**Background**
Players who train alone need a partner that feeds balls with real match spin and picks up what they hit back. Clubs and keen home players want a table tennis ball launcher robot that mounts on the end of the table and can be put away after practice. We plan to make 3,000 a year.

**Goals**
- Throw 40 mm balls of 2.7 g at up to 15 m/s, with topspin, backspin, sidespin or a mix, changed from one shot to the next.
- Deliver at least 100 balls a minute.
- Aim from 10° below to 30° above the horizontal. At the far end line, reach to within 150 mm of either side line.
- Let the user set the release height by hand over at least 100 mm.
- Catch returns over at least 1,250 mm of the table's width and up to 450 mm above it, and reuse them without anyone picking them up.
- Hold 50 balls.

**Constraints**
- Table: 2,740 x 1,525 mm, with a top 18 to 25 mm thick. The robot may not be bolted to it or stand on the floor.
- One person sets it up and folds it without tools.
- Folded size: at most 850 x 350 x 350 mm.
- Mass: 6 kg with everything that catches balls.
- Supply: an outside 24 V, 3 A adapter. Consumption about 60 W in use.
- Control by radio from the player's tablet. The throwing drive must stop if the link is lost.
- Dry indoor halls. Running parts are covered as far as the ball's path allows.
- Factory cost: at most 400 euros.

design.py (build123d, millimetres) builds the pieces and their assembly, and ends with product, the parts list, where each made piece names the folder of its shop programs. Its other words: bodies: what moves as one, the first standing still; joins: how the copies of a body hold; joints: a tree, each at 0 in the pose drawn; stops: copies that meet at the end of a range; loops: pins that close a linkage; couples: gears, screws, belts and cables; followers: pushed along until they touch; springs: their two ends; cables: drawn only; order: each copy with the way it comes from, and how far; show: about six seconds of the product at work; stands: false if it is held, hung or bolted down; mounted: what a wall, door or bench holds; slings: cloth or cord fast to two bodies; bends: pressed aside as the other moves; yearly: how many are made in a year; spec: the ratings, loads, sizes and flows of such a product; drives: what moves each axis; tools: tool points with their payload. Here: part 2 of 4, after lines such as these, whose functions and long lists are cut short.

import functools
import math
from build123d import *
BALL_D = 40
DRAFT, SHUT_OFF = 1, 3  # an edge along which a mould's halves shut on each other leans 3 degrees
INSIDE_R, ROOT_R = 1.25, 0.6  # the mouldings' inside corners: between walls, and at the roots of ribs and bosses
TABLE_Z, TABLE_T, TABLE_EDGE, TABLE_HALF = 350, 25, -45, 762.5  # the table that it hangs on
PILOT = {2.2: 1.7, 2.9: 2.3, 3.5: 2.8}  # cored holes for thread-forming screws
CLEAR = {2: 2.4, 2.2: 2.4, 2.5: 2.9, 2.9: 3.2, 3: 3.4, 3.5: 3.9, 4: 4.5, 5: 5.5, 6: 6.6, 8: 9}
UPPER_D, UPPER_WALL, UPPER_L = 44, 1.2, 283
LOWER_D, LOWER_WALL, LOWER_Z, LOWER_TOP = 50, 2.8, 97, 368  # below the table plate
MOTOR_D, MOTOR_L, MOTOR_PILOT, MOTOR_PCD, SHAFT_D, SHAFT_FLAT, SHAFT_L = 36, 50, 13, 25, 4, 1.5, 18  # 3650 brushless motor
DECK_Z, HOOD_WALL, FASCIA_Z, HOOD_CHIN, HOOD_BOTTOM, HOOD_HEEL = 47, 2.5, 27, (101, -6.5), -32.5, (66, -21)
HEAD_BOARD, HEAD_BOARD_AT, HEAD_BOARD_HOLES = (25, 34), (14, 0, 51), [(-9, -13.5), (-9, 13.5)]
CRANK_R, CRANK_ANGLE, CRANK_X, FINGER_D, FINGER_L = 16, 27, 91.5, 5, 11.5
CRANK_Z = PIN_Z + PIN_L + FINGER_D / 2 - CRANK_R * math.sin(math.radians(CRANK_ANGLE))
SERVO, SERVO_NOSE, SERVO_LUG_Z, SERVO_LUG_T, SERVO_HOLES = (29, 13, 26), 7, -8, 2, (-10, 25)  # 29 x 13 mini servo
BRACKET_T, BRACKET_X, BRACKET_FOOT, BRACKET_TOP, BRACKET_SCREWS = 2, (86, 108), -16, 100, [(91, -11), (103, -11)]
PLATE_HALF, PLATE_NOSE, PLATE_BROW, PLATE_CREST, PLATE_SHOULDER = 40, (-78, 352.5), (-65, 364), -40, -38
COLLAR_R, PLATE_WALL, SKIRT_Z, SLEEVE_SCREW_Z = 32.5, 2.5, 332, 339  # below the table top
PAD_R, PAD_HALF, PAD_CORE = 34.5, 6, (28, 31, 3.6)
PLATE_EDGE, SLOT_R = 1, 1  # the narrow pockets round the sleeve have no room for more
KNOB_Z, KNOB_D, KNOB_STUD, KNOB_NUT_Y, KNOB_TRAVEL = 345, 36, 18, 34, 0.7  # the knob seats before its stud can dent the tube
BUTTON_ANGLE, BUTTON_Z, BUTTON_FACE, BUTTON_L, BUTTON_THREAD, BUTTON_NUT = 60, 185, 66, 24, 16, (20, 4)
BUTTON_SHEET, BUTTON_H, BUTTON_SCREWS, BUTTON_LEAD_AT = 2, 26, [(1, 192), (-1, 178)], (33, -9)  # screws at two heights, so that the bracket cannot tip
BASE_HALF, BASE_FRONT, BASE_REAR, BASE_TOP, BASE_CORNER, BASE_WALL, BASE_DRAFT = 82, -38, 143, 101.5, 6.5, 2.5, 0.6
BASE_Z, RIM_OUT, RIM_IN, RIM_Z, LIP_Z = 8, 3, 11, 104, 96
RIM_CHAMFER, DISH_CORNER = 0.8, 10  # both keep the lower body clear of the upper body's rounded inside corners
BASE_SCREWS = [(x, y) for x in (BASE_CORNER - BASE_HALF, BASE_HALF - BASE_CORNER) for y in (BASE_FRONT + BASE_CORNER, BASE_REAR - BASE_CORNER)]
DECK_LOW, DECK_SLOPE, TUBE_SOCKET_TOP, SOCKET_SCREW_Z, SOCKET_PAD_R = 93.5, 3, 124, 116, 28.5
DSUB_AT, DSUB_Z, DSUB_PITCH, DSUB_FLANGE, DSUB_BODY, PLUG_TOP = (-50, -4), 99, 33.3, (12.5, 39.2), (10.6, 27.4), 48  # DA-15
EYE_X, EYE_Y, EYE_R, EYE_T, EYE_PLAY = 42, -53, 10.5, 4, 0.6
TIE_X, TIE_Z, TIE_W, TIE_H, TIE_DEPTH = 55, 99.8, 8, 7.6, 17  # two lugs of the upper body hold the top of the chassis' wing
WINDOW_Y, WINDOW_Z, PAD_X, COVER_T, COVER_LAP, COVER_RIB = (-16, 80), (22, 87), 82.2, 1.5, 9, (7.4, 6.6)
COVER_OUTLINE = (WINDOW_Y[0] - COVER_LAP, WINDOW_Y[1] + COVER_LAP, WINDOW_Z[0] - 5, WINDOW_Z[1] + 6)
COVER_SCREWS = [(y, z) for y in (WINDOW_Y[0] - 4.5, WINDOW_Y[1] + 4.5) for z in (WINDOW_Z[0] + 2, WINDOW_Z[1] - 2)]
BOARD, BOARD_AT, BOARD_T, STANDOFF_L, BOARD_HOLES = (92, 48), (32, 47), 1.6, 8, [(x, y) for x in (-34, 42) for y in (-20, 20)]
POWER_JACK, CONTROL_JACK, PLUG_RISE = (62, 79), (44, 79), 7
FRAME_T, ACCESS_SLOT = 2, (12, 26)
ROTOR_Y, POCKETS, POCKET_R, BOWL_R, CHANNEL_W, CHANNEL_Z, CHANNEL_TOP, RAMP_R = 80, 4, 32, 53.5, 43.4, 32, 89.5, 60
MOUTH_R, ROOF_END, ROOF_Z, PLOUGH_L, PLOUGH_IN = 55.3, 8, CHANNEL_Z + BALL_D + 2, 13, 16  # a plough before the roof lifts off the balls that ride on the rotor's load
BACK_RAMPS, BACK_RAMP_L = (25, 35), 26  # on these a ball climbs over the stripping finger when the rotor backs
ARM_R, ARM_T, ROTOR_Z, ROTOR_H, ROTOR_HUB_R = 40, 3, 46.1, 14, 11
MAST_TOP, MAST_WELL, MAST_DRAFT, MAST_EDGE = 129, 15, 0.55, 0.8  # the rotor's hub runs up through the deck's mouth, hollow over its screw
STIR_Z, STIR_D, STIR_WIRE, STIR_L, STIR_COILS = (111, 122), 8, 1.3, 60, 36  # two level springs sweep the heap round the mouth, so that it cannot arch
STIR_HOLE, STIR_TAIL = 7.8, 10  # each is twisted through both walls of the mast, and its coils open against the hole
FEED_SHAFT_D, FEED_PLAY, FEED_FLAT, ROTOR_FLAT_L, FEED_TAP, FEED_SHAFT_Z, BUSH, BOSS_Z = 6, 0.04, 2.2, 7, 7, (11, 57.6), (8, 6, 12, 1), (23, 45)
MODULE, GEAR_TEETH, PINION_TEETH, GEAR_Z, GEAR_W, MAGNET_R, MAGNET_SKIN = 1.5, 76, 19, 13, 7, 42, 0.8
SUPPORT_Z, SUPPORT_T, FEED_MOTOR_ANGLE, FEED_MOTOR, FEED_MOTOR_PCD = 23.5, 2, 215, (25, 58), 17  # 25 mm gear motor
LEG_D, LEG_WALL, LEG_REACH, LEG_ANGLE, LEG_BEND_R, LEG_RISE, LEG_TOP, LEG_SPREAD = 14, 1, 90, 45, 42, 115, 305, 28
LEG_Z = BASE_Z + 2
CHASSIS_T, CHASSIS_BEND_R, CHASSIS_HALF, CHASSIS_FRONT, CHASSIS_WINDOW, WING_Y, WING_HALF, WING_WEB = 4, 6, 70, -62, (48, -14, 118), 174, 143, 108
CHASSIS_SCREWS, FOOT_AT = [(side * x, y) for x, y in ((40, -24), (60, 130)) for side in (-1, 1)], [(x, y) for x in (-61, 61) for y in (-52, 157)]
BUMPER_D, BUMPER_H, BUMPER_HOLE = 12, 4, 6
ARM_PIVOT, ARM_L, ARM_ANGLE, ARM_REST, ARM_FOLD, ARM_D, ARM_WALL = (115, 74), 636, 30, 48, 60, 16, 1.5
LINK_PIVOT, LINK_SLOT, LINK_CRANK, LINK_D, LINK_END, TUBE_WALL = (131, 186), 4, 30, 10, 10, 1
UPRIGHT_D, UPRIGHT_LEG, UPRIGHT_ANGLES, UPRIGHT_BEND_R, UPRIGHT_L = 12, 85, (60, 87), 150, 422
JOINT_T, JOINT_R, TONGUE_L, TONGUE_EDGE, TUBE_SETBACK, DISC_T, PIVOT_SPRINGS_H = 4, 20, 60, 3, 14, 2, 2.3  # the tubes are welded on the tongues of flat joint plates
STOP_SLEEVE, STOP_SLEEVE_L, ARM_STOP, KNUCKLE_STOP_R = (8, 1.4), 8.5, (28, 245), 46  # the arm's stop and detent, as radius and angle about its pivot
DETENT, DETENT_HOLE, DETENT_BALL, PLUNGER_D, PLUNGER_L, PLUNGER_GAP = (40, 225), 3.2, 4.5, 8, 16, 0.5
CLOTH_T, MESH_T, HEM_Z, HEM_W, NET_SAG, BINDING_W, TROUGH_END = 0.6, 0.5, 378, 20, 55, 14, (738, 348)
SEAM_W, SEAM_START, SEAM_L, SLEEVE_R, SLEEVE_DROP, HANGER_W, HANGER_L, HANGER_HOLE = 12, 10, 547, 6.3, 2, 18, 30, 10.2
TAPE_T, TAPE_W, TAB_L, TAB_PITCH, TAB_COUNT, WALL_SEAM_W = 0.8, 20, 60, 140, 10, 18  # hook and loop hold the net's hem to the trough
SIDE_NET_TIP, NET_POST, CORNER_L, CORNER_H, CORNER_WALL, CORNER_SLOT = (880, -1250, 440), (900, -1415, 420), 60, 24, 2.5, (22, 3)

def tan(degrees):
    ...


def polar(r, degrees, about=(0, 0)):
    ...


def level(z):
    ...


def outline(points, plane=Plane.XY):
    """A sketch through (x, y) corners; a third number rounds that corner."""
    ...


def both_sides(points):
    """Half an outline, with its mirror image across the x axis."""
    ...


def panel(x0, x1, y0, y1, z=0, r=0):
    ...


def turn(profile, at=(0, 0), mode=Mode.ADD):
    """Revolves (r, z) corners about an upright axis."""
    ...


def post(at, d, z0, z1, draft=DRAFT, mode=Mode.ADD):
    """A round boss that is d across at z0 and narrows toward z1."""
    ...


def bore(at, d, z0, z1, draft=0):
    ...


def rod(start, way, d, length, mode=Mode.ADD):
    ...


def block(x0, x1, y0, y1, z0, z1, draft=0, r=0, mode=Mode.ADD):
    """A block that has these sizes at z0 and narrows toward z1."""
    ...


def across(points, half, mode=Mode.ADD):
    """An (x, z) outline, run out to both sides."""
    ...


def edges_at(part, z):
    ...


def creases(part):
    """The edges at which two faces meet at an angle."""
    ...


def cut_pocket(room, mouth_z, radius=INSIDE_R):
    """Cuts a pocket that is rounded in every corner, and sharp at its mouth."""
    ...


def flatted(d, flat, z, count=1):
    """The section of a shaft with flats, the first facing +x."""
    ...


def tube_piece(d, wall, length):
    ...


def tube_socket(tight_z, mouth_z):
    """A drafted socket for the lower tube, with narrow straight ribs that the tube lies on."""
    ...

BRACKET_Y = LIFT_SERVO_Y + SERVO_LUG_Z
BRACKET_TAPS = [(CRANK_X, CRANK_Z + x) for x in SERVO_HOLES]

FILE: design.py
def bracket_corners():
    """The upright leg as (x, z), from its front root to its rear root; the servo goes into the notch."""
    (x0, x1), root = BRACKET_X, DECK_Z + 2 * BRACKET_T
    low, high, deep = CRANK_Z - SERVO_NOSE - 0.3, CRANK_Z - SERVO_NOSE + SERVO[0] + 0.3, CRANK_X + SERVO[1] / 2 + 0.5
    return [(x1, root), (x1, BRACKET_TOP, 4), (x0, BRACKET_TOP, 2), (x0, high), (deep, high), (deep, low), (x0, low), (x0, root)]


def make_servo_bracket():
    (x0, x1), t = BRACKET_X, BRACKET_T
    with BuildPart() as bracket:
        extrude(outline([(BRACKET_FOOT, DECK_Z), (BRACKET_Y, DECK_Z, 2 * t), (BRACKET_Y, DECK_Z + 3 * t), (BRACKET_Y - t, DECK_Z + 3 * t), (BRACKET_Y - t, DECK_Z + t, t), (BRACKET_FOOT, DECK_Z + t)], Plane.YZ.offset(x0)), x1 - x0)
        extrude(outline(bracket_corners(), Plane.XZ.offset(-BRACKET_Y)), t)
        for at in BRACKET_SCREWS:
            bore(at, CLEAR[3], DECK_Z, DECK_Z + t)
        for x, z in BRACKET_TAPS:
            rod((x, BRACKET_Y, z), (0, -1, 0), 2, t, Mode.SUBTRACT)
    return bracket.part


# Lower tube and table plate

TUBE_SCREW_Z = (SOCKET_SCREW_Z, SLEEVE_SCREW_Z)


def make_lower_tube():
    with BuildPart() as tube:
        tube_piece(LOWER_D, LOWER_WALL, LOWER_TOP - LOWER_Z)
        for z in TUBE_SCREW_Z:
            rod((-LOWER_D, 0, z - LOWER_Z), (1, 0, 0), 4, 2 * LOWER_D, Mode.SUBTRACT)
        rod((0, 0, KNOB_Z - LOWER_Z), (0, 1, 0), CLEAR[6], LOWER_D, Mode.SUBTRACT)
        for side, z in BUTTON_SCREWS:
            rod((0, 0, z - LOWER_Z), (*polar(side, BUTTON_ANGLE + 90), 0), 3, LOWER_D, Mode.SUBTRACT)
    return tube.part


def make_button_bracket():
    """Holds the tube between two legs; x runs out to the button. Its sloped roof sheds the balls."""
    t, r, face, top, slope = BUTTON_SHEET, LOWER_D / 2 + 0.02, BUTTON_FACE, BUTTON_Z + BUTTON_H / 2, 20
    root, end, thick = top + 5, r + 5, t / math.cos(math.radians(slope))
    high = root + (face - end) * tan(slope)
    with BuildPart() as bracket:
        extrude(outline(both_sides([(face - t, r, t), (-7, r), (-7, r + t), (face, r + t, 2 * t)]), level(top - BUTTON_H)), BUTTON_H)
        across([(face - t, top - 1), (face, top - 1), (face, root, 2 * t), (end, high), (end, high - thick), (face - t, root + t * tan(slope) - thick, t)], 20)
        rod((face - 2 * t, 0, BUTTON_Z), (1, 0, 0), BUTTON_THREAD + 0.2, 3 * t, Mode.SUBTRACT)
        for side, z in BUTTON_SCREWS:
            rod((0, 0, z), (0, side, 0), CLEAR[3], LOWER_D, Mode.SUBTRACT)
    return bracket.part


def table_plate_body(wall, bottom):
    """The table plate's skin, or with a wall the room under it."""
    def plan(z):
        less = wall - (LOWER_TOP - z) * tan(DRAFT)
        half, r = PLATE_HALF - less, COLLAR_R - less
        touch = math.degrees(math.atan2(PLATE_SHOULDER, half) + math.acos(r / math.hypot(half, PLATE_SHOULDER)))
        with BuildSketch(level(z)) as sketch:
            with BuildLine():
                x, y = polar(r, touch)
                Polyline((-x, y), (-half, PLATE_SHOULDER), (-half, PLATE_NOSE[0] + less), (half, PLATE_NOSE[0] + less), (half, PLATE_SHOULDER), (x, y))
                ThreePointArc((x, y), (0, r), (-x, y))
            make_face()
            fillet(sketch.vertices().group_by(Axis.Y)[1], 6 - less)
        return sketch.sketch

    (nose_y, nose_z), (brow_y, brow_z) = PLATE_NOSE, PLATE_BROW
    with BuildPart() as body:
        loft([plan(bottom), plan(LOWER_TOP + 1)], ruled=True)
        side = [(nose_y - 1, bottom - 1), (50, bottom - 1), (50, LOWER_TOP - wall), (PLATE_CREST, LOWER_TOP - wall, 30), (brow_y + wall / 2, brow_z - wall, 4), (nose_y - 1, nose_z - 0.9 - wall * 1.33)]
        extrude(outline(side, Plane.YZ), 50, both=True, mode=Mode.INTERSECT)
        if not wall:
            fillet([e for e in body.edges() if e.bounding_box().min.Z > TABLE_Z and (abs(e.center().X) > 1 or e.center().Y > 0 or e.center().Y < nose_y + 1)], PLATE_EDGE)
    return body.part


KNOB_BOSS_Y = UPPER_D / 2 + KNOB_STUD - KNOB_TRAVEL


def knob_nut_pocket(z):
    """The pocket's section as (x, z): the nut lies in its V, and its flats are gripped."""
    half, low = 5, KNOB_Z - 5 / math.cos(math.radians(30))
    right = [(half, low + half * tan(30)), (half, KNOB_Z + 2), (half + (z - KNOB_Z) * tan(DRAFT), z)]
    return [(0, low), *right, *[(-x, z) for x, z in right[::-1]]]


def table_room(reach, mode):
    """Where the table lies under the plate; the wall that bears on its edge falls back from the top corner."""
    low, nose = SKIRT_Z - 1, PLATE_NOSE[0] - reach
    extrude(outline([(nose, TABLE_Z), (TABLE_EDGE, TABLE_Z), (TABLE_EDGE + (TABLE_Z - low) * tan(SHUT_OFF), low), (nose, low)], Plane.YZ), PLATE_HALF + reach, both=True, mode=mode)


def make_table_plate(drilled=True):
    sleeve_r, lean, under = LOWER_D / 2 + PLATE_WALL + 0.2, (LOWER_TOP - SKIRT_Z) * tan(0.55), LOWER_TOP - PLATE_WALL
    with BuildPart() as webs:
        for x in (-14, 14):
            block(x - 1.1, x + 1.1, PLATE_NOSE[0] - 2, -20, LOWER_TOP, SKIRT_Z, 0.55)
        block(-PLATE_HALF - 5, PLATE_HALF + 5, TABLE_EDGE - 0.3, TABLE_EDGE + 3, LOWER_TOP, SKIRT_Z, 0.55)  # bears on the table's edge
        block(-PLATE_HALF, PLATE_HALF, -PAD_HALF, PAD_HALF, LOWER_TOP, SKIRT_Z, 0.55)
        block(-8, 8, 0, PLATE_HALF, LOWER_TOP, SKIRT_Z, 0.55)
        turn([(0, SKIRT_Z), (sleeve_r, SKIRT_Z), (sleeve_r + lean, LOWER_TOP), (0, LOWER_TOP)])
    with BuildPart() as plate:
        add(table_plate_body(0, SKIRT_Z))
        for room in (table_plate_body(PLATE_WALL, SKIRT_Z) - webs.part).solids():
            cut_pocket(room, SKIRT_Z, SLOT_R if room.center().Y > 0 else INSIDE_R)
        block(-8.5, 8.5, COLLAR_R - 3, KNOB_BOSS_Y + (KNOB_Z - SKIRT_Z) * tan(0.55), SKIRT_Z, LOWER_TOP, 0.55, 2)
        inner, outer, half = PAD_CORE
        for side in (-1, 1):
            block(*sorted((side * (COLLAR_R - 1), side * (PAD_R + 0.07))), -PAD_HALF, PAD_HALF, SKIRT_Z, SLEEVE_SCREW_Z + 6, 0.55)
            with BuildPart(mode=Mode.PRIVATE) as core:
                block(*sorted((side * inner, side * outer)), -half, half, SKIRT_Z, under, 0.55)
            cut_pocket(core.part, SKIRT_Z, SLOT_R)
        with BuildPart(mode=Mode.PRIVATE) as pocket:  # the knob's nut is pressed in from above, and stays when the knob is out
            block(-8, 8, KNOB_NUT_Y - 5.8, KNOB_NUT_Y + 0.23, LOWER_TOP, SKIRT_Z, 0.55)
            extrude(outline(knob_nut_pocket(LOWER_TOP), Plane.XZ), LOWER_D, both=True, mode=Mode.INTERSECT)
        add(pocket.part, mode=Mode.SUBTRACT)
        block(-5, 5, KNOB_NUT_Y - 5.8, KNOB_BOSS_Y - PLATE_WALL, SKIRT_Z, KNOB_Z - 8.3, DRAFT, mode=Mode.SUBTRACT)
        table_room(5, Mode.SUBTRACT)
        tube_socket(LOWER_TOP, SKIRT_Z)
        if drilled:
            rod((-LOWER_D, 0, SLEEVE_SCREW_Z), (1, 0, 0), CLEAR[4], 2 * LOWER_D, Mode.SUBTRACT)
            rod((0, 0, KNOB_Z), (0, 1, 0), CLEAR[6], LOWER_D, Mode.SUBTRACT)
    return plate.part


# Base

ROTOR_AT = (0, ROTOR_Y)
CHANNEL_L = math.sqrt(ROTOR_Y**2 - POCKET_R**2)
CHANNEL = Rot(0, 0, 90 - math.degrees(math.asin(POCKET_R / ROTOR_Y)))  # x runs from the tube back along the channel to the rotor
CHANNEL_EARS = [polar(BOWL_R + 9.5, 20, ROTOR_AT), polar(BOWL_R + 9.5, 160, ROTOR_AT), *[tuple((CHANNEL * Pos(2, y)).position)[:2] for y in (-31, 31)]]
FEED_MOTOR_AT = polar(MODULE * (GEAR_TEETH + PINION_TEETH) / 2, FEED_MOTOR_ANGLE, ROTOR_AT)
SUPPORT_SCREWS = [polar(r, FEED_MOTOR_ANGLE + a, ROTOR_AT) for r, a in ((44, -28), (44, 28), (20, 180))]
FEED_MOTOR_SCREWS = [polar(FEED_MOTOR_PCD / 2, FEED_MOTOR_ANGLE + a, FEED_MOTOR_AT) for a in (-90, 90)]
HALL_AT, HALL_SCREW = polar(MAGNET_R, FEED_MOTOR_ANGLE, ROTOR_AT), polar(MAGNET_R - 10, FEED_MOTOR_ANGLE, ROTOR_AT)
CHANNEL_UNDER = CHANNEL_Z - BASE_WALL
LEG_AT = [(side * EYE_X, EYE_Y) for side in (1, -1)]


def base_block(out, z0, z1, draft=BASE_DRAFT, mode=Mode.ADD):
    """The base's plan, grown by out at z0."""
    block(-BASE_HALF - out, BASE_HALF + out, BASE_FRONT - out, BASE_REAR + out, z0, z1, draft, BASE_CORNER + out, mode)


def window(mode):
    """The opening behind the cover plate."""
    extrude(panel(*WINDOW_Y, *WINDOW_Z, r=2).moved(Location(Plane.YZ.offset(PAD_X))), -5, taper=2, mode=mode)


def cover_screw_holes(mode):
    for y, z in COVER_SCREWS:
        rod((PAD_X, y, z), (-1, 0, 0), PILOT[2.9], COVER_RIB[1], mode)


def make_lower_body():
    floor = BASE_Z + BASE_WALL
    with BuildPart() as room:
        base_block(-BASE_WALL, BASE_TOP, floor)
        for at in BASE_SCREWS:
            turn([(0, floor), (5.4, floor), (4.4, BASE_TOP), (0, BASE_TOP)], at, Mode.SUBTRACT)
        fillet([edge for edge in creases(room) if floor + 1 < edge.center().Z < BASE_TOP - 1], INSIDE_R + 0.25)
        fillet(edges_at(room, floor), INSIDE_R)
    with BuildPart() as body:
        base_block(0, BASE_TOP, BASE_Z)
        chamfer(edges_at(body, BASE_TOP), RIM_CHAMFER)
        add(room.part, mode=Mode.SUBTRACT)
        for y, z in COVER_SCREWS[1::2]:  # ribs that take the cover plate's screws
            block(PAD_X - COVER_RIB[1], BASE_HALF - 1.5, y - COVER_RIB[0] / 2, y + COVER_RIB[0] / 2, floor, z + 4, 0.55)
        post(FEED_MOTOR_AT, 8, floor, GEAR_Z - 0.9, 3)  # keeps the pinion on its shaft
        for at in BASE_SCREWS:
            bore(at, 7, BASE_Z, BASE_TOP - 13, BASE_DRAFT)
            bore(at, PILOT[3.5], BASE_TOP, BASE_TOP - 11)
        for at in CHANNEL_EARS:
            post(at, 7.6, floor, CHANNEL_UNDER)
            bore(at, PILOT[3.5], CHANNEL_UNDER, floor + 2)
        extrude(panel(*COVER_OUTLINE, r=3).moved(Location(Plane.YZ.offset(PAD_X))), -1.5)  # flat seat for the cover plate
        window(Mode.SUBTRACT)
        cover_screw_holes(Mode.SUBTRACT)
        for at in CHASSIS_SCREWS:
            bore(at, CLEAR[4], BASE_Z, floor)
        with BuildSketch(level(floor)):  # a rod goes in here to push the last balls up the tube
            SlotOverall(ACCESS_SLOT[1], ACCESS_SLOT[0], rotation=CHANNEL.orientation.Z)
        extrude(amount=-BASE_WALL, mode=Mode.SUBTRACT)
    return body.part


def deck_cone(drop, mode):
    """All that lies under the upper body's dished deck."""
    far = 2 * ROTOR_Y + 10
    turn([(0, LIP_Z - 40), (far, LIP_Z - 40), (far, DECK_LOW - drop + (far - BOWL_R) * tan(DECK_SLOPE)), (0, DECK_LOW - drop - BOWL_R * tan(DECK_SLOPE))], ROTOR_AT, mode)


def tie_holes(mode):
    for side in (-1, 1):
        rod((side * TIE_X, WING_Y - CHASSIS_T / 2, TIE_Z), (0, -1, 0), PILOT[3.5], TIE_DEPTH, mode)


ROOF_EDGE = CHANNEL_L - ROOF_END
PLOUGH_FACE = [(ROOF_EDGE - 0.2, DECK_LOW - BASE_WALL), (ROOF_EDGE + PLOUGH_L, ROOF_Z + 0.8), (ROOF_EDGE + PLOUGH_L + 0.05, ROOF_Z)]


def bowl_mouth():
    """The bowl's opening; the deck stays as a roof where the balls leave the rotor."""
    half, edge = CHANNEL_W / 2, ROOF_EDGE
    with BuildPart() as mouth:
        post(ROTOR_AT, 2 * MOUTH_R, RIM_Z, ROOF_Z, SHUT_OFF)
        extrude(outline([(0, -half - 9), (edge, -half - 9), (edge, half - 4, 3), (edge - 8, half + 3), (0, half + 3)], Plane(CHANNEL * Pos(0, 0, ROOF_Z))), RIM_Z - ROOF_Z, taper=SHUT_OFF, mode=Mode.SUBTRACT)
    return mouth.part


def dish_block(out, z0, z1, draft=3, mode=Mode.ADD):
    """The plan of the dish in the upper body, grown by out at z0."""
    block(-BASE_HALF + RIM_IN - out, BASE_HALF - RIM_IN + out, BASE_FRONT + RIM_IN - 3 - out, BASE_REAR - RIM_IN + 3 + out, z0, z1, draft, DISH_CORNER + out, mode)


def make_upper_body(drilled=True):
    half, roof, edge = CHANNEL_W / 2, ROOF_Z, ROOF_EDGE
    with BuildPart() as dish:
        dish_block(0, RIM_Z, LIP_Z - 10)
        deck_cone(0, Mode.SUBTRACT)
    with BuildPart() as plough:
        root = DECK_LOW - BASE_WALL
        across([(edge - 3, root), *PLOUGH_FACE, (edge + PLOUGH_L - 2.6, roof)], BOWL_R)
        block(0, 2 * CHANNEL_L, -BOWL_R, POCKET_R - PLOUGH_IN, root, roof, DRAFT, mode=Mode.INTERSECT)
        post((CHANNEL_L, POCKET_R), 2 * BOWL_R, root, roof, mode=Mode.INTERSECT)
    with BuildPart() as socket:
        post((0, 0), 2 * (SOCKET_PAD_R + 3), DECK_LOW - BASE_WALL, RIM_Z)  # the deck round the socket
        deck_cone(0, Mode.INTERSECT)
        post((0, 0), LOWER_D + 6.4, DECK_LOW - BASE_WALL, TUBE_SOCKET_TOP, 0.6)
        block(-SOCKET_PAD_R - 0.22, SOCKET_PAD_R + 0.22, -PAD_HALF, PAD_HALF, DECK_LOW, TUBE_SOCKET_TOP, 0.55)
        deck_cone(BASE_WALL / 2, Mode.SUBTRACT)
        fillet([edge for face in socket.faces() for root in face.inner_wires() for edge in root.edges()], INSIDE_R)
    with BuildPart() as body:
        base_block(RIM_OUT, LIP_Z, RIM_Z, DRAFT)
        base_block(0.3, LIP_Z, BASE_TOP, 2, Mode.SUBTRACT)
        dish_block(BASE_WALL, BASE_TOP + 0.5, LIP_Z - 10)
        deck_cone(BASE_WALL, Mode.SUBTRACT)
        fillet(edges_at(body, BASE_TOP), INSIDE_R)
        cut_pocket(dish.part, RIM_Z)
        add(socket.part)
        add(bowl_mouth(), mode=Mode.SUBTRACT)
        add(plough.part.moved(CHANNEL))
        for at in LEG_AT:  # the legs' upper bearings
            with BuildSketch(level(LIP_Z)) as eye:
                with Locations(at):
                    Circle(EYE_R)
                    Rectangle(2 * EYE_R - 4, BASE_FRONT - RIM_OUT + 1.5 - EYE_Y, align=(Align.CENTER, Align.MIN))
            extrude(eye.sketch, EYE_T, taper=2)
            r, top = (LEG_D + EYE_PLAY) / 2, LIP_Z + EYE_T
            turn([(0, LIP_Z), (r, LIP_Z), (r + 0.06, top - 0.6), (r + 0.66, top), (0, top)], at, Mode.SUBTRACT)
        for side in (-1, 1):
            block(side * TIE_X - TIE_W / 2, side * TIE_X + TIE_W / 2, BASE_REAR + 1.5, WING_Y - CHASSIS_T / 2, LIP_Z, LIP_Z + TIE_H, 0.55)
            block(side * TIE_X - 1.5, side * TIE_X + 1.5, BASE_REAR + RIM_OUT + 1, WING_Y - CHASSIS_T / 2 - TIE_DEPTH - 1.5, LIP_Z, LIP_Z + TIE_H - BASE_WALL, DRAFT, mode=Mode.SUBTRACT)
        turn([(0, LIP_Z - 10), (half + 1.5, LIP_Z - 10), (half + 0.3, LOWER_Z), (0, LOWER_Z)], mode=Mode.SUBTRACT)
        tube_socket(LOWER_Z, TUBE_SOCKET_TOP)
        with BuildPart(mode=Mode.PRIVATE) as fin:  # keeps the balls down in the channel
            block(half + 2, CHANNEL_L - 11, -1.1, 1.1, DECK_LOW - 1.6, roof, BASE_DRAFT)
            across([(half + 1, DECK_LOW - 3), (half + 7, roof + 3.5), (RAMP_R - BALL_D / 2, roof - 0.5), (half, roof - 1)], 5, Mode.SUBTRACT)
        add(fin.part.moved(CHANNEL))
        fillet(body.edges(Select.NEW).sort_by(SortBy.LENGTH)[-2:], ROOT_R)
        (x, y), (w, l) = DSUB_AT, DSUB_FLANGE
        block(x - w / 2 - 3.5, x + w / 2 + 3.5, y - l / 2 - 4.5, y + l / 2 + 4.5, DECK_LOW + 0.5, DSUB_Z, 3, 4)
        block(x - w / 2 - 1, x + w / 2 + 1, y - l / 2 - 2, y + l / 2 + 2, DECK_LOW - 3, DSUB_Z - BASE_WALL, 3, 2, Mode.SUBTRACT)
        block(x - DSUB_BODY[0] / 2 - 0.4, x + DSUB_BODY[0] / 2 + 0.4, y - DSUB_BODY[1] / 2 - 0.4, y + DSUB_BODY[1] / 2 + 0.4, DSUB_Z, DECK_LOW - 3, DRAFT, 1, Mode.SUBTRACT)
        for side in (-1, 1):
            bore((x, y + side * DSUB_PITCH / 2), 3.2, DSUB_Z, DSUB_Z - BASE_WALL)
        for at in BASE_SCREWS:
            bore(at, CLEAR[3.5], BASE_TOP, RIM_Z)
        bore(BUTTON_LEAD_AT, 5, DECK_LOW - BASE_WALL, RIM_Z)  # the stop button's lead; a cable tie under the deck holds it
        tie_holes(Mode.SUBTRACT)
        if drilled:
            rod((-SOCKET_PAD_R - 1, 0, SOCKET_SCREW_Z), (1, 0, 0), CLEAR[4], 2 * SOCKET_PAD_R + 2, Mode.SUBTRACT)
    return body.part


def channel_plan(z, out):
    """The bowl with the channel that leaves it on a tangent."""
    half, end = CHANNEL_W / 2 + out, -BALL_D / 2 - out - 0.5
    r = POCKET_R + half
    fork = (CHANNEL_L - math.sqrt(r**2 - (POCKET_R - half) ** 2), half)
    with BuildSketch(Plane(CHANNEL * Pos(0, 0, z))) as sketch:
        with BuildLine():
            Polyline(fork, (end, half), (end, -half), (CHANNEL_L, -half))
            ThreePointArc((CHANNEL_L, -half), (CHANNEL_L, POCKET_R + r), fork)
        make_face()
        if out > BASE_WALL:
            fillet(sketch.vertices().sort_by_distance((*fork, 0))[0], INSIDE_R)
    return sketch.sketch


def ramp(r, half, mode):
    """The curve on which the balls turn up into the tube."""
    x, z = RAMP_R - BALL_D / 2, CHANNEL_Z + RAMP_R
    with BuildSketch(Plane(CHANNEL * Location(Plane.XZ))) as curve:
        with Locations((x, z)):
            Rectangle(RAMP_R + 10, RAMP_R + 10, align=(Align.MAX, Align.MAX))
            Circle(r, mode=Mode.SUBTRACT)
    extrude(curve.sketch, half, both=True, mode=mode)


def channel_end(reach):
    """What lies beyond the channel's end at the tube, which leans outward."""
    x = -BALL_D / 2 - BASE_WALL - 0.5
    with BuildPart() as beyond:
        across([(x, CHANNEL_TOP), (x - reach, CHANNEL_TOP), (x - reach, CHANNEL_UNDER), (x + (CHANNEL_TOP - CHANNEL_UNDER) * tan(SHUT_OFF), CHANNEL_UNDER)], reach)
    return beyond.part.moved(CHANNEL)

def make_ball_channel():
    half, lean = CHANNEL_W / 2, (CHANNEL_TOP - CHANNEL_Z) * tan(0.55)
    with BuildPart() as finger:  # strips the balls out of the rotor
        block(CHANNEL_L - 56, CHANNEL_L, half, half + BASE_WALL, CHANNEL_Z, BOSS_Z[1] - 0.5, 0.55)
    with BuildPart() as room:
        loft([channel_plan(CHANNEL_Z, 0), channel_plan(CHANNEL_TOP, lean)], ruled=True)
        add(finger.part.moved(CHANNEL), mode=Mode.SUBTRACT)
        ramp(RAMP_R, half + 2, Mode.SUBTRACT)
        floor = room.faces().filter_by(lambda face: face.normal_at().Z < -0.1).sort_by(SortBy.AREA)[-2:].edges()
        fillet([edge for edge in creases(room) if edge in floor and edge.center().Z < CHANNEL_TOP - 1], INSIDE_R)
    with BuildPart() as hollow:
        loft([panel(-half - 8, RAMP_R, -half - k, half + k, z).moved(CHANNEL) for z, k in ((CHANNEL_UNDER - 1, 0.6), (CHANNEL_TOP, 0))], ruled=True)
        ramp(RAMP_R + BASE_WALL, half + 2, Mode.INTERSECT)
        fillet(hollow.edges().sort_by(SortBy.LENGTH)[-2:], INSIDE_R)
    with BuildPart() as channel:
        loft([channel_plan(CHANNEL_UNDER, 3.2), channel_plan(CHANNEL_TOP, 3.2 - lean - 0.03)], ruled=True)
        for at in CHANNEL_EARS:
            with BuildSketch(level(CHANNEL_UNDER)) as ear:
                root = Vector(*at) + (Vector(*(ROTOR_AT if at[1] > ROTOR_Y else (CHANNEL * Pos(2, 0)).position)) - Vector(*at)).normalized() * 7
                SlotCenterPoint((Vector(*at) + root) / 2, at, 10)
            extrude(ear.sketch, BASE_WALL, taper=2)
        add(room.part, mode=Mode.SUBTRACT)
        add(hollow.part, mode=Mode.SUBTRACT)
        add(channel_end(CHANNEL_W), mode=Mode.SUBTRACT)
        for x in BACK_RAMPS:
            with BuildPart(mode=Mode.PRIVATE) as rib:
                block(CHANNEL_L - x - 1.1, CHANNEL_L - x + 1.1, half + 1, half + 3 + BACK_RAMP_L, CHANNEL_Z - 0.5, BOSS_Z[1] - 0.5, DRAFT)
                extrude(outline([(half + 2, BOSS_Z[1] - 0.5), (half + 2 + BACK_RAMP_L, CHANNEL_Z - 0.2), (half + 4 + BACK_RAMP_L, BOSS_Z[1])], Plane.YZ), CHANNEL_L, mode=Mode.SUBTRACT)
            add(rib.part.moved(CHANNEL))
        post(ROTOR_AT, 14, CHANNEL_Z, BOSS_Z[1])
        post(ROTOR_AT, 14, CHANNEL_UNDER, BOSS_Z[0])
        bore(ROTOR_AT, BUSH[0] - 0.6, BOSS_Z[1], BOSS_Z[0], DRAFT)
        for z, inward in zip(BOSS_Z, (1, -1)):  # gear and rotor keep the bushes in these seats
            bore(ROTOR_AT, BUSH[0] - 0.06, z, z + inward * (BUSH[1] + 0.3))
        for at in SUPPORT_SCREWS:
            post(at, 6.4, CHANNEL_UNDER, SUPPORT_Z + SUPPORT_T)
            post(at, 6.4, CHANNEL_Z, CHANNEL_Z + 2.8, 20)
            bore(at, PILOT[2.9], SUPPORT_Z + SUPPORT_T, CHANNEL_Z + 1.6)
        for at in CHANNEL_EARS:
            bore(at, CLEAR[3.5], CHANNEL_UNDER, CHANNEL_Z)
        bore((0, 0), ACCESS_SLOT[0], CHANNEL_UNDER, CHANNEL_Z + 32, DRAFT)
    return channel.part


def make_feed_rotor(drilled=True):
    top, seat = ROTOR_Z + ROTOR_H, FEED_SHAFT_Z[1]
    with BuildPart() as rotor:
        post((0, 0), 2 * ROTOR_HUB_R, ROTOR_Z, MAST_TOP, MAST_DRAFT)
        fillet(edges_at(rotor, MAST_TOP), MAST_EDGE)
        turn([(0, top), (MAST_WELL / 2, top, INSIDE_R), (MAST_WELL / 2 + (MAST_TOP - top) * tan(MAST_DRAFT), MAST_TOP), (0, MAST_TOP)], mode=Mode.SUBTRACT)
        for k in range(POCKETS):
            with BuildSketch(level(ROTOR_Z)) as arm:
                SlotCenterPoint(polar((ARM_R + ROTOR_HUB_R - 2) / 2 - 0.75, 360 * k / POCKETS), polar(ARM_R - ARM_T / 2, 360 * k / POCKETS), ARM_T)
            extrude(arm.sketch, ROTOR_H - 3, taper=DRAFT)
        turn([(5.6, ROTOR_Z), (ROTOR_HUB_R - 2.5, ROTOR_Z), (ROTOR_HUB_R - 2.7, seat), (5.8, seat)], mode=Mode.SUBTRACT)
        bore((0, 0), FEED_SHAFT_D + 0.4, ROTOR_Z, seat - ROTOR_FLAT_L, DRAFT)
        extrude(flatted(FEED_SHAFT_D + 0.1, FEED_FLAT + 0.05, seat, 2), -ROTOR_FLAT_L, mode=Mode.SUBTRACT)
        bore((0, 0), CLEAR[3], seat, top)
        if drilled:
            for z in STIR_Z:
                rod((-ROTOR_HUB_R, 0, z), (1, 0, 0), STIR_HOLE, 2 * ROTOR_HUB_R, Mode.SUBTRACT)
    return rotor.part


def make_stirring_spring():
    with BuildPart() as spring:
        tube_piece(STIR_D, STIR_WIRE, STIR_L)
    return spring.part


GEAR_HUB_TOP = BOSS_Z[0] - BUSH[3] - 0.5
CLIP_T, CLIP_GROOVE = 0.7, 4


def make_feed_shaft():
    (z0, z1), r = FEED_SHAFT_Z, (FEED_SHAFT_D - FEED_PLAY) / 2
    groove = GEAR_Z - CLIP_T - 0.05
    with BuildPart() as shaft:
        turn([(0, z0), (r - 0.3, z0), (r, z0 + 0.3), (r, groove), (CLIP_GROOVE / 2, groove), (CLIP_GROOVE / 2, GEAR_Z), (r, GEAR_Z), (r, z1 - 0.4), (r - 0.4, z1), (0, z1)])
        for low, high in ((z0, GEAR_HUB_TOP), (z1 - ROTOR_FLAT_L, z1)):
            for side in (-1, 1):
                block(*sorted((side * FEED_FLAT, side * FEED_SHAFT_D)), -r, r, low, high, mode=Mode.SUBTRACT)
        turn([(0, z1), (1.5, z1), (1.5, z1 - FEED_TAP), (1.25, z1 - FEED_TAP), (1.25, z1 - FEED_TAP - 2), (0, z1 - FEED_TAP - 2.75)], mode=Mode.SUBTRACT)
    return shaft.part


def teeth(count, z, start):
    """Involute teeth of 20 degrees, the first at the angle start, with 0.2 of play on each."""
    pitch = MODULE * count / 2
    base, tip, root = pitch * math.cos(math.radians(20)), pitch + MODULE, pitch - 1.25 * MODULE
    involute = lambda r: math.sqrt(max((r / base) ** 2 - 1, 0)) - math.acos(min(base / r, 1))
    half = lambda r: math.degrees((math.pi * MODULE / 2 - 0.2) / (2 * pitch) + involute(pitch) - involute(r))
    flanks = [[polar(r, start + side * half(r)) for r in (root, pitch, tip)] for side in (-1, 1)]
    with BuildLine() as tooth:
        for flank in flanks:
            ThreePointArc(*flank)
        Line(flanks[0][2], flanks[1][2])
        Line(flanks[1][0], polar(root, start + 360 / count - half(root)))
    return Face(Wire([edge.rotate(Axis.Z, 360 * k / count) for k in range(count) for edge in tooth.edges()])).moved(Pos(0, 0, z))


MAGNETS = [polar(MAGNET_R, 360 * k / POCKETS) for k in range(POCKETS)]
MAGNET_Z = GEAR_Z + GEAR_W - MAGNET_SKIN - 3


def make_feed_gear():
    rim, top = MODULE * (GEAR_TEETH / 2 - 1.25) - 2.4, GEAR_Z + GEAR_W
    with BuildPart() as gear:
        extrude(teeth(GEAR_TEETH, GEAR_Z, FEED_MOTOR_ANGLE), GEAR_W, (0, 0, 1))
        bore((0, 0), 2 * rim, top, GEAR_Z + 2.5, 2)
        post((0, 0), 12, GEAR_Z + 2.5, GEAR_HUB_TOP)
        for at in MAGNETS:
            post(at, 10, GEAR_Z + 2.5, top)
            bore(at, 6.3, GEAR_Z, MAGNET_Z, 2)  # pressed in from below, so that their pull on the steel support seats them
            bore(at, 5.9, MAGNET_Z, top - MAGNET_SKIN)
        extrude(flatted(FEED_SHAFT_D + 0.1, FEED_FLAT + 0.05, GEAR_Z, 2), GEAR_HUB_TOP - GEAR_Z, mode=Mode.SUBTRACT)
    return gear.part


def make_feed_pinion():
    with BuildPart() as pinion:
        extrude(teeth(PINION_TEETH, GEAR_Z - 0.25, FEED_MOTOR_ANGLE + 180 + 180 / PINION_TEETH), GEAR_W + 0.5, (0, 0, 1))
        turn([(4.8, GEAR_Z - 0.25), (10.2, GEAR_Z - 0.25), (10, GEAR_Z + GEAR_W - 2.25), (5, GEAR_Z + GEAR_W - 2.25)], mode=Mode.SUBTRACT)
        extrude(flatted(SHAFT_D - 0.1, SHAFT_FLAT - 0.04, GEAR_Z - 1), GEAR_W + 2, mode=Mode.SUBTRACT)
    return pinion.part


def support_outline():
    with BuildSketch() as sketch:
        along = lambda x, y: tuple((Pos(*ROTOR_AT) * Rot(0, 0, FEED_MOTOR_ANGLE) * Pos(x, y)).position)[:2]
        add(outline([(*along(x, y), r) for x, y, r in both_sides([(85, 15, 8), (39, 28, 8), (-27, 11, 8)])]))
        for at, d in ((ROTOR_AT, 14.2), (FEED_MOTOR_AT, 7.2), *[(p, CLEAR[2.9]) for p in SUPPORT_SCREWS], *[(p, CLEAR[3]) for p in FEED_MOTOR_SCREWS]):
            with Locations(at):
                Circle(d / 2, mode=Mode.SUBTRACT)
    return sketch.sketch


def make_motor_support():
    with BuildPart() as support:
        extrude(support_outline(), SUPPORT_T)
        bore(HALL_SCREW, 2, 0, SUPPORT_T)
    return support.part


STANDOFFS = [(BOARD_AT[0] - x, BOARD_AT[1] + y) for x, y in BOARD_HOLES]


def make_cover_plate():
    with BuildPart() as plate:
        extrude(panel(*COVER_OUTLINE, r=3), COVER_T)
        for at, d in (*[(p, CLEAR[2.9]) for p in COVER_SCREWS], *[(p, 4.2) for p in STANDOFFS], (POWER_JACK, 8.2), (CONTROL_JACK, 6.2)):
            bore(at, d, 0, COVER_T)
        with BuildSketch():  # vents
            with Locations(BOARD_AT), GridLocations(9, 1, 7, 1):
                SlotOverall(24, 2.5, rotation=90)
        extrude(amount=COVER_T, mode=Mode.SUBTRACT)
    return plate.part


def circuit_board(size, holes, d):
    extrude(panel(-size[0] / 2, size[0] / 2, -size[1] / 2, size[1] / 2), BOARD_T)
    for at in holes:
        bore(at, d, 0, BOARD_T)


def make_power_board():
    with BuildPart() as board:
        circuit_board(BOARD, BOARD_HOLES, 3.2)
    return board.part


def make_head_board():
    with BuildPart() as board:
        circuit_board(HEAD_BOARD, HEAD_BOARD_HOLES, 2.4)
    return board.part


def make_net_clamp_frame():
    with BuildPart() as frame:
        extrude(panel(-BASE_HALF - 1, BASE_HALF + 1, BASE_FRONT - 1, BASE_REAR + 1, r=4), FRAME_T)
        dish_block(0, 0, FRAME_T, 0, Mode.SUBTRACT)
        for at in BASE_SCREWS:
            bore(at, CLEAR[3.5], 0, FRAME_T)
    return frame.part


# Legs

LEG_SLANT = (LEG_REACH - 2 * LEG_BEND_R * (1 - math.cos(math.radians(LEG_ANGLE)))) / math.sin(math.radians(LEG_ANGLE))
LEG_NECK = LEG_TOP - LEG_Z - LEG_RISE - 2 * LEG_BEND_R * math.sin(math.radians(LEG_ANGLE)) - LEG_SLANT * math.cos(math.radians(LEG_ANGLE))


def bent_tube(d, wall, start, heading, moves):
    """A tube in the XZ plane. moves: a straight's length, or a bend's (angle, radius), positive to the left."""
    with BuildLine(Plane.XZ) as path:
        at, way = start, heading
        for move in moves:
            if isinstance(move, tuple):
                angle, r = move
                side = math.copysign(90, angle)
                centre = polar(r, way + side, at)
                ThreePointArc(at, polar(r, way - side + angle / 2, centre), at := polar(r, way - side + angle, centre))
                way += angle
            else:
                Line(at, at := polar(move, way, at))
    way = polar(1, heading)
    with BuildSketch(Plane((start[0], 0, start[1]), z_dir=(way[0], 0, way[1]))) as section:
        Circle(d / 2)
        Circle(d / 2 - wall, mode=Mode.SUBTRACT)
    sweep(section.sketch, path.line)


def make_support_leg():
    with BuildPart() as leg:
        bent_tube(LEG_D, LEG_WALL, (0, 0), 90, [LEG_RISE, (-LEG_ANGLE, LEG_BEND_R), LEG_SLANT, (LEG_ANGLE, LEG_BEND_R), LEG_NECK])
    return leg.part


# Net frame. Each side is a crossed four-bar linkage: the actuating tube raises the upright as the stretching tube swings out, until arm and
# upright each lie on a stop. Disc springs press the joint plates onto plastic discs, and that friction keeps the net stretched; a ball plunger
# catches the arm open, at the intermediate rest (where the head can be turned) and folded. The uprights swing 100 past the middle, so the left
# side is the right one turned half round, and they pass each other. The left upright runs behind the wing's plane, where it clears the lower motor
# of the stowed head, and the right one in front of it.

ARM_TIP = polar(ARM_L, ARM_ANGLE, ARM_PIVOT)
LINK_TIP = polar(-LINK_CRANK, UPRIGHT_ANGLES[0], ARM_TIP)
LINK_L = math.dist(LINK_PIVOT, LINK_TIP)
LINK_ANGLE = math.degrees(math.atan2(LINK_TIP[1] - LINK_PIVOT[1], LINK_TIP[0] - LINK_PIVOT[0]))
ARM_FACE = CHASSIS_T / 2 + DISC_T  # out from the wing's middle toward the arm: the near faces of the arm's plates, and of the upright's
CRANK_FACE = ARM_FACE - 2 * DISC_T
ARM_OUT, UPRIGHT_OUT = ARM_FACE + JOINT_T + ARM_D / 2, CRANK_FACE - JOINT_T - UPRIGHT_D / 2
UPRIGHT_BEND = UPRIGHT_ANGLES[1] - UPRIGHT_ANGLES[0]
UPRIGHT_KNEE = polar(2 * UPRIGHT_BEND_R * math.sin(math.radians(UPRIGHT_BEND / 2)), sum(UPRIGHT_ANGLES) / 2, polar(UPRIGHT_LEG, UPRIGHT_ANGLES[0], ARM_TIP))
UPRIGHT_TOP = polar(UPRIGHT_L, UPRIGHT_ANGLES[1], UPRIGHT_KNEE)
PIVOT_HOLE, LINK_HOLE, STOP_HOLE, PIVOT_PLAY = 6.2, 5.1, 5.2, 0.1
ARM_TUBE_L, UPRIGHT_TONGUE = ARM_L - 2 * TUBE_SETBACK, UPRIGHT_D / 2 + TONGUE_EDGE
DETENT_HOLES = [polar(DETENT[0], DETENT[1] - ARM_ANGLE - fold) for fold in (0, ARM_REST, ARM_FOLD)]
KNUCKLE_STOP = polar(KNUCKLE_STOP_R, UPRIGHT_ANGLES[0] - ARM_ANGLE - math.degrees(math.asin((UPRIGHT_TONGUE + STOP_SLEEVE[0] / 2) / KNUCKLE_STOP_R)))


def make_stretching_tube():
    with BuildPart() as tube:
        tube_piece(ARM_D, ARM_WALL, ARM_TUBE_L)
    return tube.part


def make_actuating_tube():
    with BuildPart() as tube:
        tube_piece(LINK_D, TUBE_WALL, LINK_L + 2 * LINK_END)
        for z in (LINK_END, LINK_END + LINK_L):
            rod((0, -LINK_D, z), (0, 1, 0), LINK_HOLE, 2 * LINK_D, Mode.SUBTRACT)
    return tube.part


def make_net_upright():
    with BuildPart() as tube:
        bent_tube(UPRIGHT_D, TUBE_WALL, (TUBE_SETBACK, 0), 0, [UPRIGHT_LEG - TUBE_SETBACK, (UPRIGHT_BEND, UPRIGHT_BEND_R), UPRIGHT_L])
    return tube.part


def joint_plate(tongue, half, lobe, holes):
    """A disc about the pivot, with a tongue along x for its tube and a lobe."""
    with BuildSketch() as sketch:
        Circle(JOINT_R)
        add(panel(*sorted((0, tongue)), -half, half, r=3))
        add(lobe)
        for at, d in (((0, 0), PIVOT_HOLE), *holes):
            with Locations(at):
                Circle(d / 2, mode=Mode.SUBTRACT)
    extrude(sketch.sketch, JOINT_T)


def round_lobe(at, r):
    with BuildSketch() as lobe:
        SlotCenterPoint((at[0] / 2, at[1] / 2), at, 2 * r)
    return lobe.sketch


def arc_slot(r, width, start, end):
    with BuildSketch() as slot:
        SlotArc(Edge.make_three_point_arc(*[polar(r, angle) for angle in (start, (start + end) / 2, end)]), width)
    return slot.sketch


def make_arm_plate():
    """The slot's ends are the arm's two stops; the detent's ball drops into the three holes."""
    stop_r, stop = ARM_STOP[0], ARM_STOP[1] - ARM_ANGLE
    with BuildPart() as plate:
        joint_plate(TONGUE_L, ARM_D / 2 + TONGUE_EDGE, arc_slot(DETENT[0] - 8, 30, DETENT[1] - ARM_ANGLE - ARM_FOLD, stop), [(at, DETENT_HOLE) for at in DETENT_HOLES])
        past = math.degrees(0.2 / stop_r)
        extrude(arc_slot(stop_r, STOP_SLEEVE[0] + 0.4, stop - ARM_FOLD + past, stop - past), JOINT_T, (0, 0, 1), mode=Mode.SUBTRACT)
    return plate.part


def make_knuckle_plate():
    with BuildPart() as plate:
        joint_plate(-TONGUE_L, ARM_D / 2 + TONGUE_EDGE, round_lobe(KNUCKLE_STOP, 9), [(KNUCKLE_STOP, STOP_HOLE)])
    return plate.part


def make_crank_plate():
    with BuildPart() as plate:
        joint_plate(TONGUE_L, UPRIGHT_TONGUE, round_lobe((-LINK_CRANK, 0), 9), [((-LINK_CRANK, 0), 5)])
    return plate.part


def make_stop_sleeve():
    with BuildPart() as tube:
        tube_piece(*STOP_SLEEVE, STOP_SLEEVE_L)
    return tube.part


def make_pivot_disc():
    with BuildPart() as disc:
        tube_piece(2 * JOINT_R, JOINT_R - CLEAR[6] / 2, DISC_T)
    return disc.part


CHASSIS_Z = BASE_Z - CHASSIS_T
WING_ROOT = BASE_Z + CHASSIS_BEND_R
FLOOR_HOLES = [*[(*at, CLEAR[4]) for at in CHASSIS_SCREWS], *[(*at, 6.4) for at in LEG_AT], *[(*at, BUMPER_HOLE) for at in FOOT_AT]]
WING_FRONT = WING_Y - CHASSIS_T / 2
ARM_STOP_AT, DETENT_AT = polar(*ARM_STOP, ARM_PIVOT), polar(*DETENT, ARM_PIVOT)
WING_HOLES = [(side * x, z, d) for (x, z), d in ((ARM_PIVOT, PIVOT_HOLE), (ARM_STOP_AT, STOP_HOLE), ((TIE_X, TIE_Z), CLEAR[3.5] + 0.3)) for side in (1, -1)]


def wing_corners():
    """The chassis' upright part as (x, z), from its right root to its left one."""
    low, top = WING_ROOT + 4, LINK_PIVOT[1] + 12
    right = [(CHASSIS_HALF, WING_ROOT), (CHASSIS_HALF, low, 2), (ARM_PIVOT[0] - 8, low, 12), (WING_HALF, ARM_PIVOT[1] - JOINT_R, 20), (WING_HALF, top, 8), (WING_HALF - 24, top, 8), (ARM_PIVOT[0] - JOINT_R, WING_WEB, 20)]
    return [*right, *[(-x, *rest) for x, *rest in right[::-1]]]


def chassis_window(z=0):
    half, front, rear = CHASSIS_WINDOW
    return panel(-half, half, front, rear, z, 12)


def link_slots(plane):
    """The actuating tubes' pivots are tightened here while arm and upright lie on their stops."""
    with BuildSketch(plane) as slots:
        with Locations(*[(side * LINK_PIVOT[0], LINK_PIVOT[1]) for side in (1, -1)]):
            SlotCenterToCenter(LINK_SLOT, 5.3)
    return slots.sketch


def make_chassis():
    t, z, r, rear = CHASSIS_T, CHASSIS_Z, CHASSIS_BEND_R, WING_FRONT + CHASSIS_T
    with BuildPart() as chassis:
        extrude(outline([(0, z), (rear, z, r + t), (rear, WING_ROOT + 0.3), (WING_FRONT, WING_ROOT + 0.3), (WING_FRONT, BASE_Z, r), (0, BASE_Z)], Plane.YZ), CHASSIS_HALF, both=True)
        extrude(outline([(CHASSIS_HALF, 0), (-CHASSIS_HALF, 0), (-CHASSIS_HALF, CHASSIS_FRONT, 8), (CHASSIS_HALF, CHASSIS_FRONT, 8)], level(z)), t)
        extrude(outline(wing_corners(), Plane.XZ.offset(-rear)), t)
        extrude(chassis_window(z), t, mode=Mode.SUBTRACT)
        extrude(link_slots(Plane.XZ.offset(-rear)), t, mode=Mode.SUBTRACT)
        for x, y, d in FLOOR_HOLES:
            bore((x, y), d, z, BASE_Z)
        for x, height, d in (*WING_HOLES, *[(side * DETENT_AT[0], DETENT_AT[1], PLUNGER_D) for side in (1, -1)]):
            rod((x, WING_FRONT, height), (0, 1, 0), d, t, Mode.SUBTRACT)
    return chassis.part


def corner_ends(top, mode):
    """Its faces are the leaning ends of the bracket's two walls."""
    block(-CORNER_L, CORNER_L, -CORNER_L, CORNER_L, -CORNER_H, top, SHUT_OFF, mode=mode)


def make_corner_bracket():
    """Lies over a corner of the table; the corner is at the origin, the table toward -x and -y."""
    with BuildPart() as room:
        block(-CORNER_L - 5, 0.25, -CORNER_L - 5, 0.25, -CORNER_H - 1, 0, BASE_DRAFT)
        fillet([edge for edge in room.edges() if edge.center().Z > -CORNER_H], INSIDE_R)
    with BuildPart() as bracket:
        block(-CORNER_L - 4, CORNER_WALL, -CORNER_L - 4, CORNER_WALL, -CORNER_H, CORNER_WALL, BASE_DRAFT, 3)
        corner_ends(CORNER_WALL, Mode.INTERSECT)
        add(room.part, mode=Mode.SUBTRACT)
        extrude(outline([(-CORNER_L - 5, -5), (-5, -CORNER_L - 5), (-CORNER_L - 5, -CORNER_L - 5)]), CORNER_WALL, mode=Mode.SUBTRACT)
        with BuildSketch():  # takes a loop of the trough's edge
            with Locations((-CORNER_L * 0.6, -4)):
                SlotOverall(*CORNER_SLOT)
        extrude(amount=CORNER_WALL, mode=Mode.SUBTRACT)
    return bracket.part



CLOTH_R, FLOOR_FOLD_R = 1, 5
TROUGH_FRONT, TROUGH_REAR = BASE_FRONT - RIM_OUT - 0.9, BASE_REAR + RIM_OUT + 0.9  # inner faces
TROUGH_ROOT = (BASE_HALF + RIM_OUT, RIM_Z)
TROUGH_SLOPE = math.degrees(math.atan2(TROUGH_END[1] - RIM_Z, TROUGH_END[0] - TROUGH_ROOT[0]))
TROUGH_RUN = math.dist(TROUGH_ROOT, TROUGH_END)
HEM_HALF, WALL_ROOT = BASE_HALF - RIM_IN - 0.5, RIM_Z + CLOTH_T + CLOTH_R
NET_Y = TROUGH_REAR - 2 * TAPE_T - MESH_T  # its front face
NET_FOOT = (UPRIGHT_KNEE[0] - (UPRIGHT_KNEE[1] - HEM_Z) / tan(UPRIGHT_ANGLES[1]), HEM_Z)
SLEEVE_REACH = {side: WING_Y + side * UPRIGHT_OUT - NET_Y - MESH_T for side in (1, -1)}
FLOOR_HALF, FLOOR_SEAM = (TROUGH_REAR - TROUGH_FRONT) / 2 - CLOTH_R - CLOTH_T, (10, TROUGH_RUN - 36)


def trough_wall_corners(top):
    """An upright wall of the trough as (x, z), from its right root round to its left one."""
    right = [(HEM_HALF, WALL_ROOT), (HEM_HALF, WALL_ROOT + 1), (TROUGH_ROOT[0], WALL_ROOT + 1), (TROUGH_ROOT[0] + 5, RIM_Z + 1), (TROUGH_END[0], TROUGH_END[1] - 1), *top]
    return [*right, *[(-x, *rest) for x, *rest in right[::-1]]]


FRONT_WALL = trough_wall_corners([(TROUGH_END[0], TABLE_Z), (PLATE_HALF + 6, TABLE_Z), (PLATE_HALF + 6, SKIRT_Z - 3, 5)])
REAR_WALL = trough_wall_corners([(TROUGH_END[0], HEM_Z)])


def trough_wall(corners, y, out):
    """A wall whose inner face is at y, with its hem folded in under the clamp frame."""
    t, inward = CLOTH_T, y - out * RIM_IN
    extrude(outline([(inward, RIM_Z), (y + out * t, RIM_Z, CLOTH_R + t), (y + out * t, WALL_ROOT + 0.5), (y, WALL_ROOT + 0.5), (y, RIM_Z + t, CLOTH_R), (inward, RIM_Z + t)], Plane.YZ), HEM_HALF, both=True)
    extrude(outline(corners, Plane.XZ.offset(-y)), -out * t)


def make_trough_front():
    with BuildPart() as cloth:
        trough_wall(FRONT_WALL, TROUGH_FRONT, -1)
    return cloth.part


def make_trough_rear():
    with BuildPart() as cloth:
        trough_wall(REAR_WALL, TROUGH_REAR, 1)
    return cloth.part


def make_trough_floor():
    t, (x, z), middle = CLOTH_T, TROUGH_ROOT, (TROUGH_FRONT + TROUGH_REAR) / 2
    with BuildPart() as cloth:
        side = [(HEM_HALF + 0.5, z), (x, z, FLOOR_FOLD_R + t), TROUGH_END, polar(t, TROUGH_SLOPE + 90, TROUGH_END), (x - t * tan(TROUGH_SLOPE / 2), z + t, FLOOR_FOLD_R), (HEM_HALF + 0.5, z + t)]
        across(side, FLOOR_HALF)
        start, (dx, dz) = polar(FLOOR_SEAM[0], TROUGH_SLOPE, TROUGH_ROOT), polar(1, TROUGH_SLOPE)
        section, edge = Plane((start[0], 0, start[1]), (0, 1, 0), (dx, 0, dz)), TROUGH_REAR - middle
        for side in (-1, 1):  # the edges are turned up and sewn to the walls
            seam = [(FLOOR_HALF - 1, 0), (edge, 0, CLOTH_R + t), (edge, SEAM_W), (edge - t, SEAM_W), (edge - t, t, CLOTH_R), (FLOOR_HALF - 1, t)]
            extrude(outline([(side * y, *rest) for y, *rest in seam], section), FLOOR_SEAM[1] - FLOOR_SEAM[0])
        for sx, sy in BASE_SCREWS[2:]:
            bore((sx, sy - middle), CLEAR[3.5], z, z + t)
    return cloth.part


def net_edge(drop=0):
    """The catch net's sagging top edge."""
    x, z = UPRIGHT_TOP
    return (x, z - drop), (0, z - NET_SAG - drop), (-x, z - drop)


def make_catch_net():
    with BuildPart() as net:
        with BuildSketch():
            with BuildLine():
                edge = ThreePointArc(*net_edge())
                Polyline(edge @ 1, (-NET_FOOT[0], HEM_Z), (-NET_FOOT[0], HEM_Z - SEAM_W), (NET_FOOT[0], HEM_Z - SEAM_W), NET_FOOT, edge @ 0)
            make_face()
        extrude(amount=MESH_T)
    return net.part


def make_net_binding():
    with BuildPart() as tape:
        with BuildSketch():
            with BuildLine():
                upper, lower = ThreePointArc(*net_edge()), ThreePointArc(*net_edge(BINDING_W))
                Line(upper @ 0, lower @ 0)
                Line(upper @ 1, lower @ 1)
            make_face()
            Rectangle(2 * UPRIGHT_TOP[0] - 6, 4 * UPRIGHT_TOP[1], mode=Mode.INTERSECT)
        extrude(amount=CLOTH_T)
    return tape.part


def make_net_hem():
    with BuildPart() as tape:
        extrude(panel(-NET_FOOT[0] + 4, NET_FOOT[0] - 4, HEM_Z - HEM_W + 6, HEM_Z + 6), CLOTH_T)
    return tape.part


def make_wall_seam():
    with BuildPart() as tape:
        extrude(panel(-WALL_SEAM_W / 2, WALL_SEAM_W / 2, RIM_Z + 6, HEM_Z - TAPE_W), CLOTH_T)
    return tape.part


SLEEVE_L, SLEEVE_FOOT, LAP_GAP = UPRIGHT_L - SLEEVE_DROP, SLEEVE_R + CLOTH_T + SEAM_W, 0.04


def net_sleeve(reach):
    """A closed loop round the upright. Both ends reach forward along y, and are sewn to the net one over the other."""
    r, t = SLEEVE_R, CLOTH_T
    with BuildPart() as sleeve:
        with BuildSketch():
            Circle(r + t)
            Circle(r, mode=Mode.SUBTRACT)
            Rectangle(4 * r, 2 * r, align=(Align.CENTER, Align.MIN), mode=Mode.SUBTRACT)
            for x, y in ((-r - t, reach), (r, reach - t - LAP_GAP)):
                add(outline([(x, 0), (x, y, CLOTH_R + t), (SLEEVE_FOOT, y), (SLEEVE_FOOT, y - t), (x + t, y - t, CLOTH_R), (x + t, 0)]))
        extrude(amount=SLEEVE_L)
    return sleeve.part


SLEEVE_FOLDS = [(90, CLOTH_R), (180, SLEEVE_R), (-90, CLOTH_R)]


def sleeve_legs(reach):
    """The sleeve's straight stretches, from the outer end round to the inner one."""
    corner = CLOTH_R + CLOTH_T
    return SLEEVE_FOOT + SLEEVE_R - CLOTH_R, reach - corner, reach - corner - CLOTH_T - LAP_GAP, SLEEVE_FOOT - SLEEVE_R - corner


def make_net_sleeve():
    return net_sleeve(SLEEVE_REACH[1])


def make_left_net_sleeve():
    return net_sleeve(SLEEVE_REACH[-1])


def make_net_hanger():
    """Sewn over the sleeve's top. It lies on the upright's end and carries the net; the cap goes through it."""
    r, t = SLEEVE_R + CLOTH_T, CLOTH_T
    with BuildPart() as strap:
        half = [(r, -HANGER_L), (r + t, -HANGER_L), (r + t, t, CLOTH_R + t)]
        across([(r, 0, CLOTH_R), *half, *[(-x, *rest) for x, *rest in half[::-1]], (-r, 0, CLOTH_R)], HANGER_W / 2)
        bore((0, 0), HANGER_HOLE, 0, t)
    return strap.part


def side_net_plane(side):
    """Along the upright's top part from the net's lower corner, and through the tip."""
    foot, top = (Vector(side * (x - 0.6), NET_Y, z) for x, z in (NET_FOOT, UPRIGHT_TOP))
    tip = Vector(side * SIDE_NET_TIP[0], *SIDE_NET_TIP[1:])
    return Plane(foot, top - foot, (top - foot).cross(tip - foot))


def make_side_net():
    tip = side_net_plane(1).to_local_coords(Vector(*SIDE_NET_TIP))
    with BuildPart() as net:
        extrude(outline([(TABLE_Z + 3 - HEM_Z, 0), (math.dist(NET_FOOT, UPRIGHT_TOP), 0), (tip.X + 14, tip.Y, 4), (tip.X - 14, tip.Y, 4)]), MESH_T / 2, both=True)
        bore((tip.X, tip.Y - 12), 5, -MESH_T, MESH_T)
    return net.part


def side_binding_run():
    """The ends of the side net's top edge, in that net's plane."""
    tip = side_net_plane(1).to_local_coords(Vector(*SIDE_NET_TIP))
    return Vector(math.dist(NET_FOOT, UPRIGHT_TOP), 0), Vector(tip.X + 14, tip.Y)


def make_side_binding():
    start, end = side_binding_run()
    with BuildPart() as tape:
        extrude(panel(2 * SEAM_W, round((end - start).length) - 2 * SEAM_W, 0, BINDING_W), CLOTH_T)
    return tape.part


def side_hem_run():
    """The ends of the side net's lower edge."""
    tip = side_net_plane(1).to_local_coords(Vector(*SIDE_NET_TIP))
    return Vector(tip.X - 14, tip.Y), Vector(TABLE_Z + 3 - HEM_Z, 0)


def make_side_hem():
    start, end = side_hem_run()
    with BuildPart() as tape:
        extrude(panel(2 * SEAM_W, round((end - start).length) - 2 * SEAM_W, 0, BINDING_W), CLOTH_T)
    return tape.part


def seam_legs(side):
    """The ways in which catch net and side net leave their seam."""
    plane = side_net_plane(side)
    return plane.x_dir.cross(Vector(0, side, 0)), plane.y_dir


SEAM_ANGLE = Vector.get_angle(*seam_legs(1))


def seam_place(side):
    plane, (back, aside) = side_net_plane(side), seam_legs(side)
    return Location(Plane(plane.origin + plane.x_dir * SEAM_START + back * MESH_T / 2 / math.sin(math.radians(SEAM_ANGLE)), back + aside, plane.x_dir))


def make_seam_tape():
    half = SEAM_ANGLE / 2
    tip = polar(SEAM_W, half)
    with BuildPart() as tape:
        leg = [tip, polar(CLOTH_T, half - 90, tip)]
        extrude(outline([(0, 0, CLOTH_R + CLOTH_T), *leg, (CLOTH_T / math.sin(math.radians(half)), 0, CLOTH_R), *[(x, -y) for x, y in leg[::-1]]]), SEAM_L)
    return tape.part
